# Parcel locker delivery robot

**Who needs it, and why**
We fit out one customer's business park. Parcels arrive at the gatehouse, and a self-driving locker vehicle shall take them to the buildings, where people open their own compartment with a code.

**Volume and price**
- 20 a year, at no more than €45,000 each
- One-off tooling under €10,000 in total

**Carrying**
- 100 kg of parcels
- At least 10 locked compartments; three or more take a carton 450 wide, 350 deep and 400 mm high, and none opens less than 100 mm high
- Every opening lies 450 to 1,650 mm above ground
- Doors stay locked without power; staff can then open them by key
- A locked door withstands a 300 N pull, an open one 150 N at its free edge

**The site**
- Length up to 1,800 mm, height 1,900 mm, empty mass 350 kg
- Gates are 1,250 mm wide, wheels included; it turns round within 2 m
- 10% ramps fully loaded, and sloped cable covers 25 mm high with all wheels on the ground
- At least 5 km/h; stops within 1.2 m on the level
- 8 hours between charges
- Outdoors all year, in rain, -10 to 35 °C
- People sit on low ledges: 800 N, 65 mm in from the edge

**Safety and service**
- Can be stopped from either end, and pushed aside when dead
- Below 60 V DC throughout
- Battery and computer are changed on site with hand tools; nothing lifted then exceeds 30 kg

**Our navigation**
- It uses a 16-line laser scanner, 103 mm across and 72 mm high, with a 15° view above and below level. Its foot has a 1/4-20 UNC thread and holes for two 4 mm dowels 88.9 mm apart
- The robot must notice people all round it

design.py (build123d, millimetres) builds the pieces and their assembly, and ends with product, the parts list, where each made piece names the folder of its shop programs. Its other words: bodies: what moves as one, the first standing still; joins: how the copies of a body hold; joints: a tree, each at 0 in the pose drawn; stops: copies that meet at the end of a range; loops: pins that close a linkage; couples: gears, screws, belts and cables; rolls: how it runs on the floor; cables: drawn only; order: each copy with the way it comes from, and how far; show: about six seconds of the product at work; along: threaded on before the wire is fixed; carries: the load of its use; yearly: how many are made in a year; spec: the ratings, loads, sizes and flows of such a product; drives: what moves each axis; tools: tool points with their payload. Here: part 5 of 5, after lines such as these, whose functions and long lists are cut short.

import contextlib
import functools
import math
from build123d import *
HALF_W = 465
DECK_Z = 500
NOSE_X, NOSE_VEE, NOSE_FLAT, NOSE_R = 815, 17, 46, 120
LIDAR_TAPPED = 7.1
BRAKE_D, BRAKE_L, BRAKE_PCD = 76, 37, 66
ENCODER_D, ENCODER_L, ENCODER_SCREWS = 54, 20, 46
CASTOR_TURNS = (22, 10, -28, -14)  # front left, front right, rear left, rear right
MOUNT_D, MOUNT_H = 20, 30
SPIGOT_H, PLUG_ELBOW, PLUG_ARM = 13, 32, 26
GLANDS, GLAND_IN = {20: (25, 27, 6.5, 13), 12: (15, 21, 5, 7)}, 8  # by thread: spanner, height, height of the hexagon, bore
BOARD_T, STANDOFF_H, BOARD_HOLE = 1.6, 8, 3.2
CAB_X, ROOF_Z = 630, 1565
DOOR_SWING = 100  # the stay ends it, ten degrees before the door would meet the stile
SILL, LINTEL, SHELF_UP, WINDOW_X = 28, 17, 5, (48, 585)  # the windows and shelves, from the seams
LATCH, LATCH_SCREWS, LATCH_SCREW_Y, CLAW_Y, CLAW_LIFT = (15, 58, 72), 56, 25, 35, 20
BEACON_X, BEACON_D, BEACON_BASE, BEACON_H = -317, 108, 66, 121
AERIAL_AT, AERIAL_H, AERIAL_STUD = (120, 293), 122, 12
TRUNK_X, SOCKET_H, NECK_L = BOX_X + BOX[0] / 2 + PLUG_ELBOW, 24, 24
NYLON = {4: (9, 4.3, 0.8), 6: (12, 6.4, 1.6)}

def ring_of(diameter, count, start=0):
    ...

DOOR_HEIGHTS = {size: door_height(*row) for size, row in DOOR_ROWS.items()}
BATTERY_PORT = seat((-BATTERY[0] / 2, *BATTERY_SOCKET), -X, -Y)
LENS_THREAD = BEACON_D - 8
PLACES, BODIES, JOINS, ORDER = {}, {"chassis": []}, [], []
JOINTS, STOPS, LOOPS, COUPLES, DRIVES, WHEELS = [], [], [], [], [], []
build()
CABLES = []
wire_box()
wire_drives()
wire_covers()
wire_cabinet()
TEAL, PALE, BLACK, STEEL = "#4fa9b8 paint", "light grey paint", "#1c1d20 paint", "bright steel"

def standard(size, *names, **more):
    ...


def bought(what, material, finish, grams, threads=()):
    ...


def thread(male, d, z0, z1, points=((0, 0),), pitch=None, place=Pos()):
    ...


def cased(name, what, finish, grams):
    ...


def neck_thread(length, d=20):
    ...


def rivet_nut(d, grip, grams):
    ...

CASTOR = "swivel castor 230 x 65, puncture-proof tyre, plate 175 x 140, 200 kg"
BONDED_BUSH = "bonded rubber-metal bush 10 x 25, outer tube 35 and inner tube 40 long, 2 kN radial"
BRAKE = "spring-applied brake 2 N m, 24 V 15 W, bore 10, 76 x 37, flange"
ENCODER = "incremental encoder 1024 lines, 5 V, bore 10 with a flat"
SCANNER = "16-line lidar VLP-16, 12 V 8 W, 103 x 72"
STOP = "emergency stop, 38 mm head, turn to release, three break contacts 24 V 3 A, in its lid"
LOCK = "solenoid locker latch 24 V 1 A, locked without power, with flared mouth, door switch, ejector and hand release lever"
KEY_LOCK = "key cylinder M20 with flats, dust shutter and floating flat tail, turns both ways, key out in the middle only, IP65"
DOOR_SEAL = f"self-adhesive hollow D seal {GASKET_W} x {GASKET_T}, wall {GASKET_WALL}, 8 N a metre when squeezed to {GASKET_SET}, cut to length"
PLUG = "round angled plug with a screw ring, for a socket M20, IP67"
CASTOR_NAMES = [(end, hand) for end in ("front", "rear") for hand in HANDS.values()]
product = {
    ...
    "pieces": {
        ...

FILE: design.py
        "Brake body": bought(BRAKE, "steel", "zinc steel", 770, thread(False, 3, BRAKE_L, BRAKE_L - 9, ring_of(ENCODER_SCREWS, 2))),
        "Brake disc": bought(BRAKE, "steel", "dark grey", 53),
        "Encoder case": bought(ENCODER, "PC", "black plastic", 30),
        "Encoder disc": bought(ENCODER, "acetal (POM)", "black plastic", 5),
        "Castor plate": bought(CASTOR, "steel", BLACK, 1400),
        "Castor fork": bought(CASTOR, "steel", BLACK, 1400),
        "Castor axle": bought(CASTOR, "steel", "zinc steel", 230),
        "Castor rim": bought(CASTOR, "steel", "#2a2b2e paint", 800),
        "Castor tyre": bought(CASTOR, "rubber", "black rubber", 1300),
        "Rubber stop": bought("rubber bump stop 40 x 30, stud M8 x 23", "rubber NR", "black rubber", 70, thread(True, 8, 0, 23)),
        "Rubber mount": bought("rubber mount 20 x 30, stud M6 x 18 and tapped hole 6 deep", "rubber NR", "black rubber", 24, thread(True, 6, MOUNT_H, MOUNT_H + 18) + thread(False, 6, 0, 6)),
        "Torque shell": bought(BONDED_BUSH, "steel", "zinc steel", 31),
        "Torque bush": bought(BONDED_BUSH, "rubber NR", "black rubber", 7),
        "Torque sleeve": bought(BONDED_BUSH, "steel", "zinc steel", 38),
        "Beam plug": bought("blanking plug, hole 18, panel 3", "LDPE", "black plastic", 1),
        "Battery pad": bought("self-adhesive foam pad 40 x 40 x 6", "foam", "black foam", 1.3),
        "Roof seal": bought("self-adhesive closed-cell foam tape 12 x 6, cut to length", "foam", "black foam", 8),
        **{f"{size} gasket": bought(DOOR_SEAL, "silicone", "light grey rubber", round(0.031 * (WINDOW_X[1] + height))) for size, height in DOOR_HEIGHTS.items()},

        "Battery": bought("LiFePO4 battery 51.2 V 50 Ah, with management board, thermistors, 50 A fuse, heater and handle, IP65", "steel", "dark grey paint", 27000,
                          thread(True, 20, 3, SPIGOT_H, pitch=1.5, place=BATTERY_PORT)),
        **cased("Motor driver", "two-channel brushless motor driver 48 V, 2 x 30 A peak, soft start, CAN, safe torque off, charger inhibit, two brake outputs", "aluminium", 750),
        **cased("Contactor", "DC contactor 80 V 100 A, coil 24 V", "black plastic", 200),
        **cased("Fuse block", "fuse block with return bar and melting fuses 80 V DC: 7.5, 5, 20 and 1 A", "black plastic", 90),
        **cased("Computer", "fanless computer 12 V 60 W with CAN, RS-485, Ethernet, eight inputs and eight outputs, cooled through its foot", "#3a3d42 paint", 1300),
        **cased("Router", "4G router with satellite receiver and four Ethernet ports, 12 V 7 W", "#30507a paint", 280),
        **cased("Converter 24 V", "DC converter 36-72 V to 24 V 10 A, constant current in overload", "aluminium", 330),
        **cased("Converter 12 V", "DC converter 36-72 V to 12 V 12.5 A", "aluminium", 300),
        **cased("Safety relay", "two-channel safety relay 24 V with monitored reset and delayed contacts", "yellow plastic", 160),
        **cased("Brake relay", "relay module, coil 24 V, four change-over contacts 6 A with varistors", "grey plastic", 90),
        **cased("Charge relay", "DC contactor 80 V 50 A, coil 24 V, with two mirror break contacts", "black plastic", 160),
        **cased("Inertial unit", "inertial measuring unit, 5 V, USB", "orange paint", 50),
        **cased("Lidar interface", "interface box of the lidar: 12 V inlet with a 3 A fuse, Ethernet socket", "black plastic", 120),
        **cased("Release battery", "NiMH standby pack 24 V 2 Ah with its charger and a 3 A fuse", "#2f6b3a plastic", 620),
        "Fan": bought("fan 120 x 25, 24 V 6 W, 150 m3/h, with finger guard, IP68", "PBT-GF30", "black plastic", 190),
        "Box socket": bought("round keyed socket M20, IP67, inserts for 3 x 45 A to 12 x 5 A with two coaxial", "PA6", "black plastic", 22, neck_thread(NECK_L) + thread(True, 20, 3, SPIGOT_H, pitch=1.5)),
        "Box plug": bought(PLUG, "PA6", "black plastic", 30, thread(False, 20, 4, SPIGOT_H, pitch=1.5)),
        "Battery plug": bought(f"{PLUG}, 2 x 50 A and four signal poles", "PA6", "orange plastic", 40, thread(False, 20, 4, SPIGOT_H, pitch=1.5)),
        "Splitter": bought("moulded three-way splitter with an M12 plug, 60 V 4 A, IP67", "TPU", "black plastic", 25),
        "Junction box": bought("junction box with ten keyed sockets and their plugs, 24 V 4 A, two ways coaxial, IP67", "PBT-GF30", "dark grey plastic", 280),
        "Tamper switch": bought("plunger switch 24 V 1 A, IP67", "PA6", "black plastic", 20),
        "Breather": bought("membrane breather M20 x 1.5 with sealing ring, IP68", "PA6", "light grey plastic", 9, neck_thread(GLAND_IN)),
        "Key lock barrel": bought(KEY_LOCK, "brass", "nickel", 45, neck_thread(NECK_L)),
        "Key lock plug": bought(KEY_LOCK, "brass", "nickel", 55),
        "Cable gland M20": bought("nylon gland M20 x 1.5 with sealing ring, for cable of 7 to 13, IP68", "PA6", "light grey plastic", 13, neck_thread(GLAND_IN)),
        "Cable gland M12": bought("nylon gland M12 x 1.5 with sealing ring, for cable of 3.5 to 7, IP68", "PA6", "light grey plastic", 4, neck_thread(GLAND_IN, 12)),
        "Cable clip": bought("nylon P-clip 7 mm, 10 wide, M4, black", "PA6", "black plastic", 0.7),
        "Battery lead clip": bought("nylon P-clip 12 mm, 10 wide, M4, black", "PA6", "black plastic", 1),
        "Lidar case": bought(SCANNER, "aluminium", "#b9bcc0 paint", 700, thread(False, 6.35, 0, LIDAR_TAPPED, pitch=1.27)),
        "Lidar window": bought(SCANNER, "PC", "#102540 plastic", 130),
        "Sonar": bought("ultrasonic range sensor 24 V 0.5 W, RS-485 in and out, head 18, IP67", "PBT-GF30", "#34363a plastic", 25),
        "Nose lamp": bought("LED strip lamp 234 x 22, white, 24 V 3 W", "PC", "white plastic", 55),
        "Tail lamp": bought("LED strip lamp 234 x 22, red, 24 V 2 W", "PC", "#b01818 plastic", 55),
        "Side marker": bought("LED strip lamp 234 x 22, amber, 24 V 2 W", "PC", "#e8621c plastic", 55),
        "Main switch": bought("rotary key switch 60 V 2 A, wakes the battery, M20, IP65", "PA6", "black plastic", 60, neck_thread(NECK_L)),
        "Reset button": bought("push button 24 V, M20, IP65", "PA6", "black plastic", 25, neck_thread(NECK_L)),
        "Charge socket": bought("round touch-proof socket with cap, 80 V 30 A, and four pilot poles that make last, M20, IP67", "PA6", "black plastic", 40, neck_thread(NECK_L)),
        "Release switch": bought("key switch 24 V 3 A, one make and two break contacts, key held while on, M20, IP65", "PA6", "black plastic", 45, neck_thread(NECK_L)),
        "Beacon base": bought("LED beacon, 24 V 9 W, M20 stud with sealing ring", "ABS", "black plastic", 260, neck_thread(NECK_L) + thread(True, LENS_THREAD, BEACON_BASE, BEACON_BASE + 8, pitch=2)),
        "Beacon lens": bought("screw-on lens for the beacon, amber", "PC", "#f06a14 plastic", 110, thread(False, LENS_THREAD, BEACON_BASE, BEACON_BASE + 12, pitch=2)),
        "Aerial": bought("4G whip aerial, M12 stud with sealing ring", "ABS", "black plastic", 45, neck_thread(AERIAL_STUD, 12)),
        "Satellite puck": bought("satellite aerial 56 x 20, M12 stud with sealing ring", "ABS", "black plastic", 70, neck_thread(AERIAL_STUD, 12)),
        "Station base": bought("base of a control station 72 x 80", "PC", "#34363a plastic", 60),
        "Triple station base": bought("base of a control station for three lids, 72 x 242", "PC", "#34363a plastic", 170),
        "Stop lid": bought(STOP, "PC", "#c9cbc8 plastic", 120),
        "Stop head": bought(STOP, "PA6", "#c8281e plastic", 20),
        "Keypad": bought("12-key keypad in a station lid, 24 V, RS-485, IP65", "PC", "#c9cbc8 plastic", 130),
        "Release button": bought("hold-to-run button in a station lid, 24 V 3 A, open when let go or pressed through, IP65", "PC", "#c9cbc8 plastic", 120),
        "Latch case": bought(LOCK, "steel", "zinc steel", 140),
        "Latch claw": bought(LOCK, "steel", STEEL, 8),
        "Door bush": bought("flanged composite bush 8 x 10 x 5.5, flange 15", "mild steel strip with sintered bronze and PTFE lining", "zinc steel", 1.9),
        "Wall bushing": bought("snap bushing, hole 30, bore 27, panel to 1.5", "PA6", "black plastic", 2),
        "Shoe screw": bought("low-head shoulder screw, shoulder 6 x 4, thread M4 x 10", "stainless steel", "stainless steel", 3, thread(True, 4, 0, -10)),
        "Stay spring": bought("wave washer 12 x 6.4 x 0.3, two waves, 1.6 high when free, 35 N at 0.6", "stainless spring steel 17-7PH", "stainless steel", 0.2),
        "Stay shim": bought("shim washer DIN988 6 x 12 x 0.3", "stainless spring steel 301", "stainless steel", 0.2),
        "Roof screw": bought("security button screw M5 x 12, six lobes with pin", "stainless steel", "stainless steel", 2.7, thread(True, 5, 0, -12)),
        "Door frame screw": bought("security button screw M4 x 8, six lobes with pin", "stainless steel", "stainless steel", 1.2, thread(True, 4, 0, -8)),
        "Lug screw": bought("security countersunk screw M4 x 10, 90 degree head 8 across, six lobes with pin, A4-80", "stainless steel", "stainless steel", 1.1, thread(True, 4, -2, -10)),
        "Roof washer": bought("bonded sealing washer 16 x 5.3 x 2, stainless with an EPDM face", "stainless steel", "stainless steel", 1.6),
        "Unit seal": bought("bonded sealing washer M4, 4.5 x 7 x 1, stainless with a nitrile lip", "stainless steel", "stainless steel", 0.15),
        "Roof spacer": bought("spacer 16 x 5.5, 4 long", "aluminium", "aluminium", 1.9),

        **rivet_nut(6, "0.5-3", 4.3),
        **rivet_nut(10, "1-3.5", 10.7),
        "Board standoff": bought("blind clinch standoff M3, 8 long, barrel 4.2", "steel", "zinc steel", 0.7, thread(False, 3, STANDOFF_H, STANDOFF_H - 4)),
        "Board post": bought("hexagon spacer M3, 8 long, with a stud and a tapped hole", "brass", "brass", 1.7, thread(True, 3, 0, -6) + thread(False, 3, STANDOFF_H, STANDOFF_H - 6)),
        "Panel nut M20": bought("thin panel nut M20x1.5, hexagon 24, 3 thick, brass", "brass", "nickel", 4.7, thread(False, 20, 0, 3, pitch=1.5)),
        "Panel nut M12": bought("thin panel nut M12x1.5, hexagon 17, 4 thick, brass", "brass", "nickel", 4.6, thread(False, 12, 0, 4, pitch=1.5)),
        "Lidar screw": bought("socket cap screw 1/4-20 UNC x 7/8", "stainless steel", "stainless steel", 8, thread(True, 6.35, 0, -22.2, pitch=1.27)),
        "Thumb screw": bought("knurled thumb screw M8 x 16, head 30 on a neck", "stainless steel", "#55585c paint", 46, thread(True, 8, 0, -16)),
        **standard("ISO4762 M10x50", "Torque screw"),
        **standard("ISO4762 M10x30", "Castor screw"),
        **{f"Lock nut M{d}": {"bought": f"ISO7040 M{d}"} for d in (6, 8, 10)},
        **{f"Sealing washer M{d}": {"bought": f"NYLON M{d}"} for d in NYLON},
        **standard("ISO7089 M10", "Shaft washer"),
        **standard("ISO4026 M8x10", "Set screw"),
        **standard("ISO4026 M6x5", "Grub screw"),
        **standard("ISO2338 4x12", "Lidar dowel"),
        **standard("ISO2338 8x16", "Hinge pin", material="stainless steel 304", finish="stainless steel"),
        **standard("NYLON M6", "Stay washer"),
        **standard("ORING 77x2", "Cap ring"),
        **standard("ISO4762 M8x16", "Wheel screw"),
        **standard("ISO4762 M6x20", "Frame screw"),
        **standard("ISO4762 M6x16", "Stay screw"),
        **standard("ISO4762 M5x20", "Motor screw"),
        **standard("ISO4762 M4x45", "Brake screw"),
        **standard("ISO4762 M3x10", "Encoder screw"),
        **standard("ISO7380 M10x40", "Bearing screw"),
        **standard("ISO7380 M10x25", "Bank bolt"),
        **standard("ISO7380 M10x20", "Shaft screw", finish="zinc steel"),
        **standard("ISO7380 M8x12", "Gearbox screw", "Disc screw"),
        **standard("ISO7380 M6x30", "Cone screw"),
        **standard("ISO7380 M6x20", "Cover screw", finish="blackened steel"),
        **standard("ISO7380 M6x8", "Mount screw"),
        **standard("ISO7380 M4x30", "Fan screw"),
        **standard("ISO7380 M4x20", "Latch screw"),
        **standard("ISO7380 M4x14", "Unit screw", material="stainless steel 304", finish="stainless steel"),
        **standard("ISO7380 M4x12", "Striker screw"),
        **standard("ISO7380 M4x10", "Station screw", "Brake cap screw", "Post cap screw"),
        **standard("ISO7380 M4x8", "Lid screw", "Clip screw"),
        **standard("ISO7380 M3x6", "Bar screw"),
        **standard("ISO7380 M3x5", "Board screw"),
        **standard("TAPPING 3.5x16", "Station lid screw"),
        **standard("TAPPING 3.5x13", "Lamp screw", "Vent screw", "Cradle screw"),
        **standard("TAPPING 2.9x9.5", "Sonar screw"),
        **standard("CLINCH M4", "Clinch nut M4"),
        **standard("CLINCH M5", "Clinch nut M5"),
        **standard("STANDOFF M4x6", "Lid standoff"),
        **standard("INSERT M8x12", "Vent insert"),
    },
    "bodies": BODIES,
    "joins": JOINS,
    "joints": JOINTS,
    "stops": STOPS,
    "loops": LOOPS,
    "couples": COUPLES,
    "drives": DRIVES,
    "rolls": {"along": [-1, 0, 0], "wheels": WHEELS},
    "tools": [{"on": "Deck-1", "at": [0, 0, 1000], "payload_kg": 100}],
    "carries": [{"on": ["Bank floor-1", "Bank floor-2"], "newtons": 1000}],

    # Every lead of the box ends in a keyed plug on its rear wall, behind the tail's hatch.
    # 51.2 V (58.4 when full), 25 A steady and 45 A peak: battery (own 50 A fuse and management board) by 2 x 6 mm2 and a wake pair to the contactor.
    #   The management board's CAN pair goes to the computer, which reads the charge and how much braking current the pack takes.
    #   Behind the contactor: the motor driver, 2 x 30 A peak, and from it each motor by 3 x 2.5 mm2.
    #   Before it: the fuse block (80 V), for the converters (7.5 and 5 A), the charge relay (20 A) and the main switch in the wake pair (1 A).
    # Charging, 15 A: the socket (30 A) by 2 x 2.5 mm2 to the charge relay. Only the charger's own 24 V, on two pilot poles, closes that, so the open socket is dead
    #   and a flat battery can still be charged. The relay's two break contacts lie in the safety relay's channels. The charger's plug bridges the other two
    #   pilot poles, the driver's inhibit input, which the computer reads over CAN: the robot can't drive off on its lead, even if the charger is off.
    # 24 V, 10 A: converter to the release battery's charger (0.2 A) and to the fuse board (4.3 A). Its seven outlets have very fast fuses: 2 A for the safety relay with
    #   the brakes and for the cabinet, 0.5 A for nose, each skirt, tail and fan. The converter has 3.5 times a large fuse's rating to spare, and 11 times a small one's;
    #   in a dead short the board's 4700 uF melts a small one (0.08 A2s) with a dip of 2 V at most, so that a wet lead costs only its own outlet.
    #   Each outlet has the computer's RS-485 pair, and all but the first a switched return for its lamps, beacon or fan.
    #   A cover's splitter sends supply and pair from sonar to sonar, and supply and switched return to each lamp by a lead of its own.
    #   The cabinet's trunk (twelve cores, two coaxial) ends at the junction box, for both lock boards, keypad, beacon, aerials, stop buttons, release button and tamper switch.
    #   The tamper switch closes the cabinet's supply onto an input of the computer while the roof is on.
    #   Each lock board drives its latches, 1 A and one at a time, and reads their door switches.
    # 12 V, 12.5 A: converter to computer, router and both lidar interfaces; each of these feeds its lidar (0.7 A) and passes its data to the router.
    # 5 V: the computer's USB to the inertial unit.
    # Each motor's signal cable: Hall sensors and encoder (5 V) to the driver's inputs; brake (24 V, 0.6 A) to two change-over contacts of the brake relay,
    #   which at rest join it to the driver's brake output. Driver to computer: CAN.
    # Both stop buttons lie in series in the safety relay's two channels. It has the driver brake at 0.15 g, and after 1.2 s drops the contactor, the driver's enable
    #   and the brake supply, until the reset button is pressed. The springs then hold 80 N m a wheel; they alone stop the loaded robot at 0.18 g.
    # 24 V, 1.3 A, to push a dead robot: release battery, release switch in the tail, the third contact of each stop button and the release button on the rear wall
    #   lie in series, and feed both the brake relay's coil and its make contacts. The key only arms this, and opens the safety relay's channels.
    #   The brakes close when the button is let go or pressed through, or a stop button is hit, even if the relay sticks.
    "cables": CABLES,
    "order": ORDER,
    "show": [
        {"move": {"roll": 250, **{f"{end} {hand} swivel": -turn for (end, hand), turn in zip(CASTOR_NAMES, CASTOR_TURNS)}}, "light": True, "seconds": 1},
        {"move": {"roll": 900}, "seconds": 1.4},
        {"move": {"claw 12": CLAW_LIFT, "claw 10": CLAW_LIFT}, "seconds": 0.3},
        {"move": {"door 12": DOOR_SWING, "door 10": 82}, "seconds": 1.3},
        {"move": {"door 12": 0, "door 10": 0}, "seconds": 1.3},
        {"move": {"claw 12": 0, "claw 10": 0}, "seconds": 0.3},
        {"move": {"roll": 600}, "seconds": 1},
    ],
    "spec": {"size": [2 * NOSE_X, 2 * HALF_W, ROOF_Z + AERIAL_H], "grams": 350000, "volts": 51.2, "watts": 250, "run_hours": 8,
             "loads": [{"on": "Deck-1", "newtons": 800, "way": [0, 0, -1], "at": [-750, 0, DECK_Z]}]},  # somebody sits on the nose
}
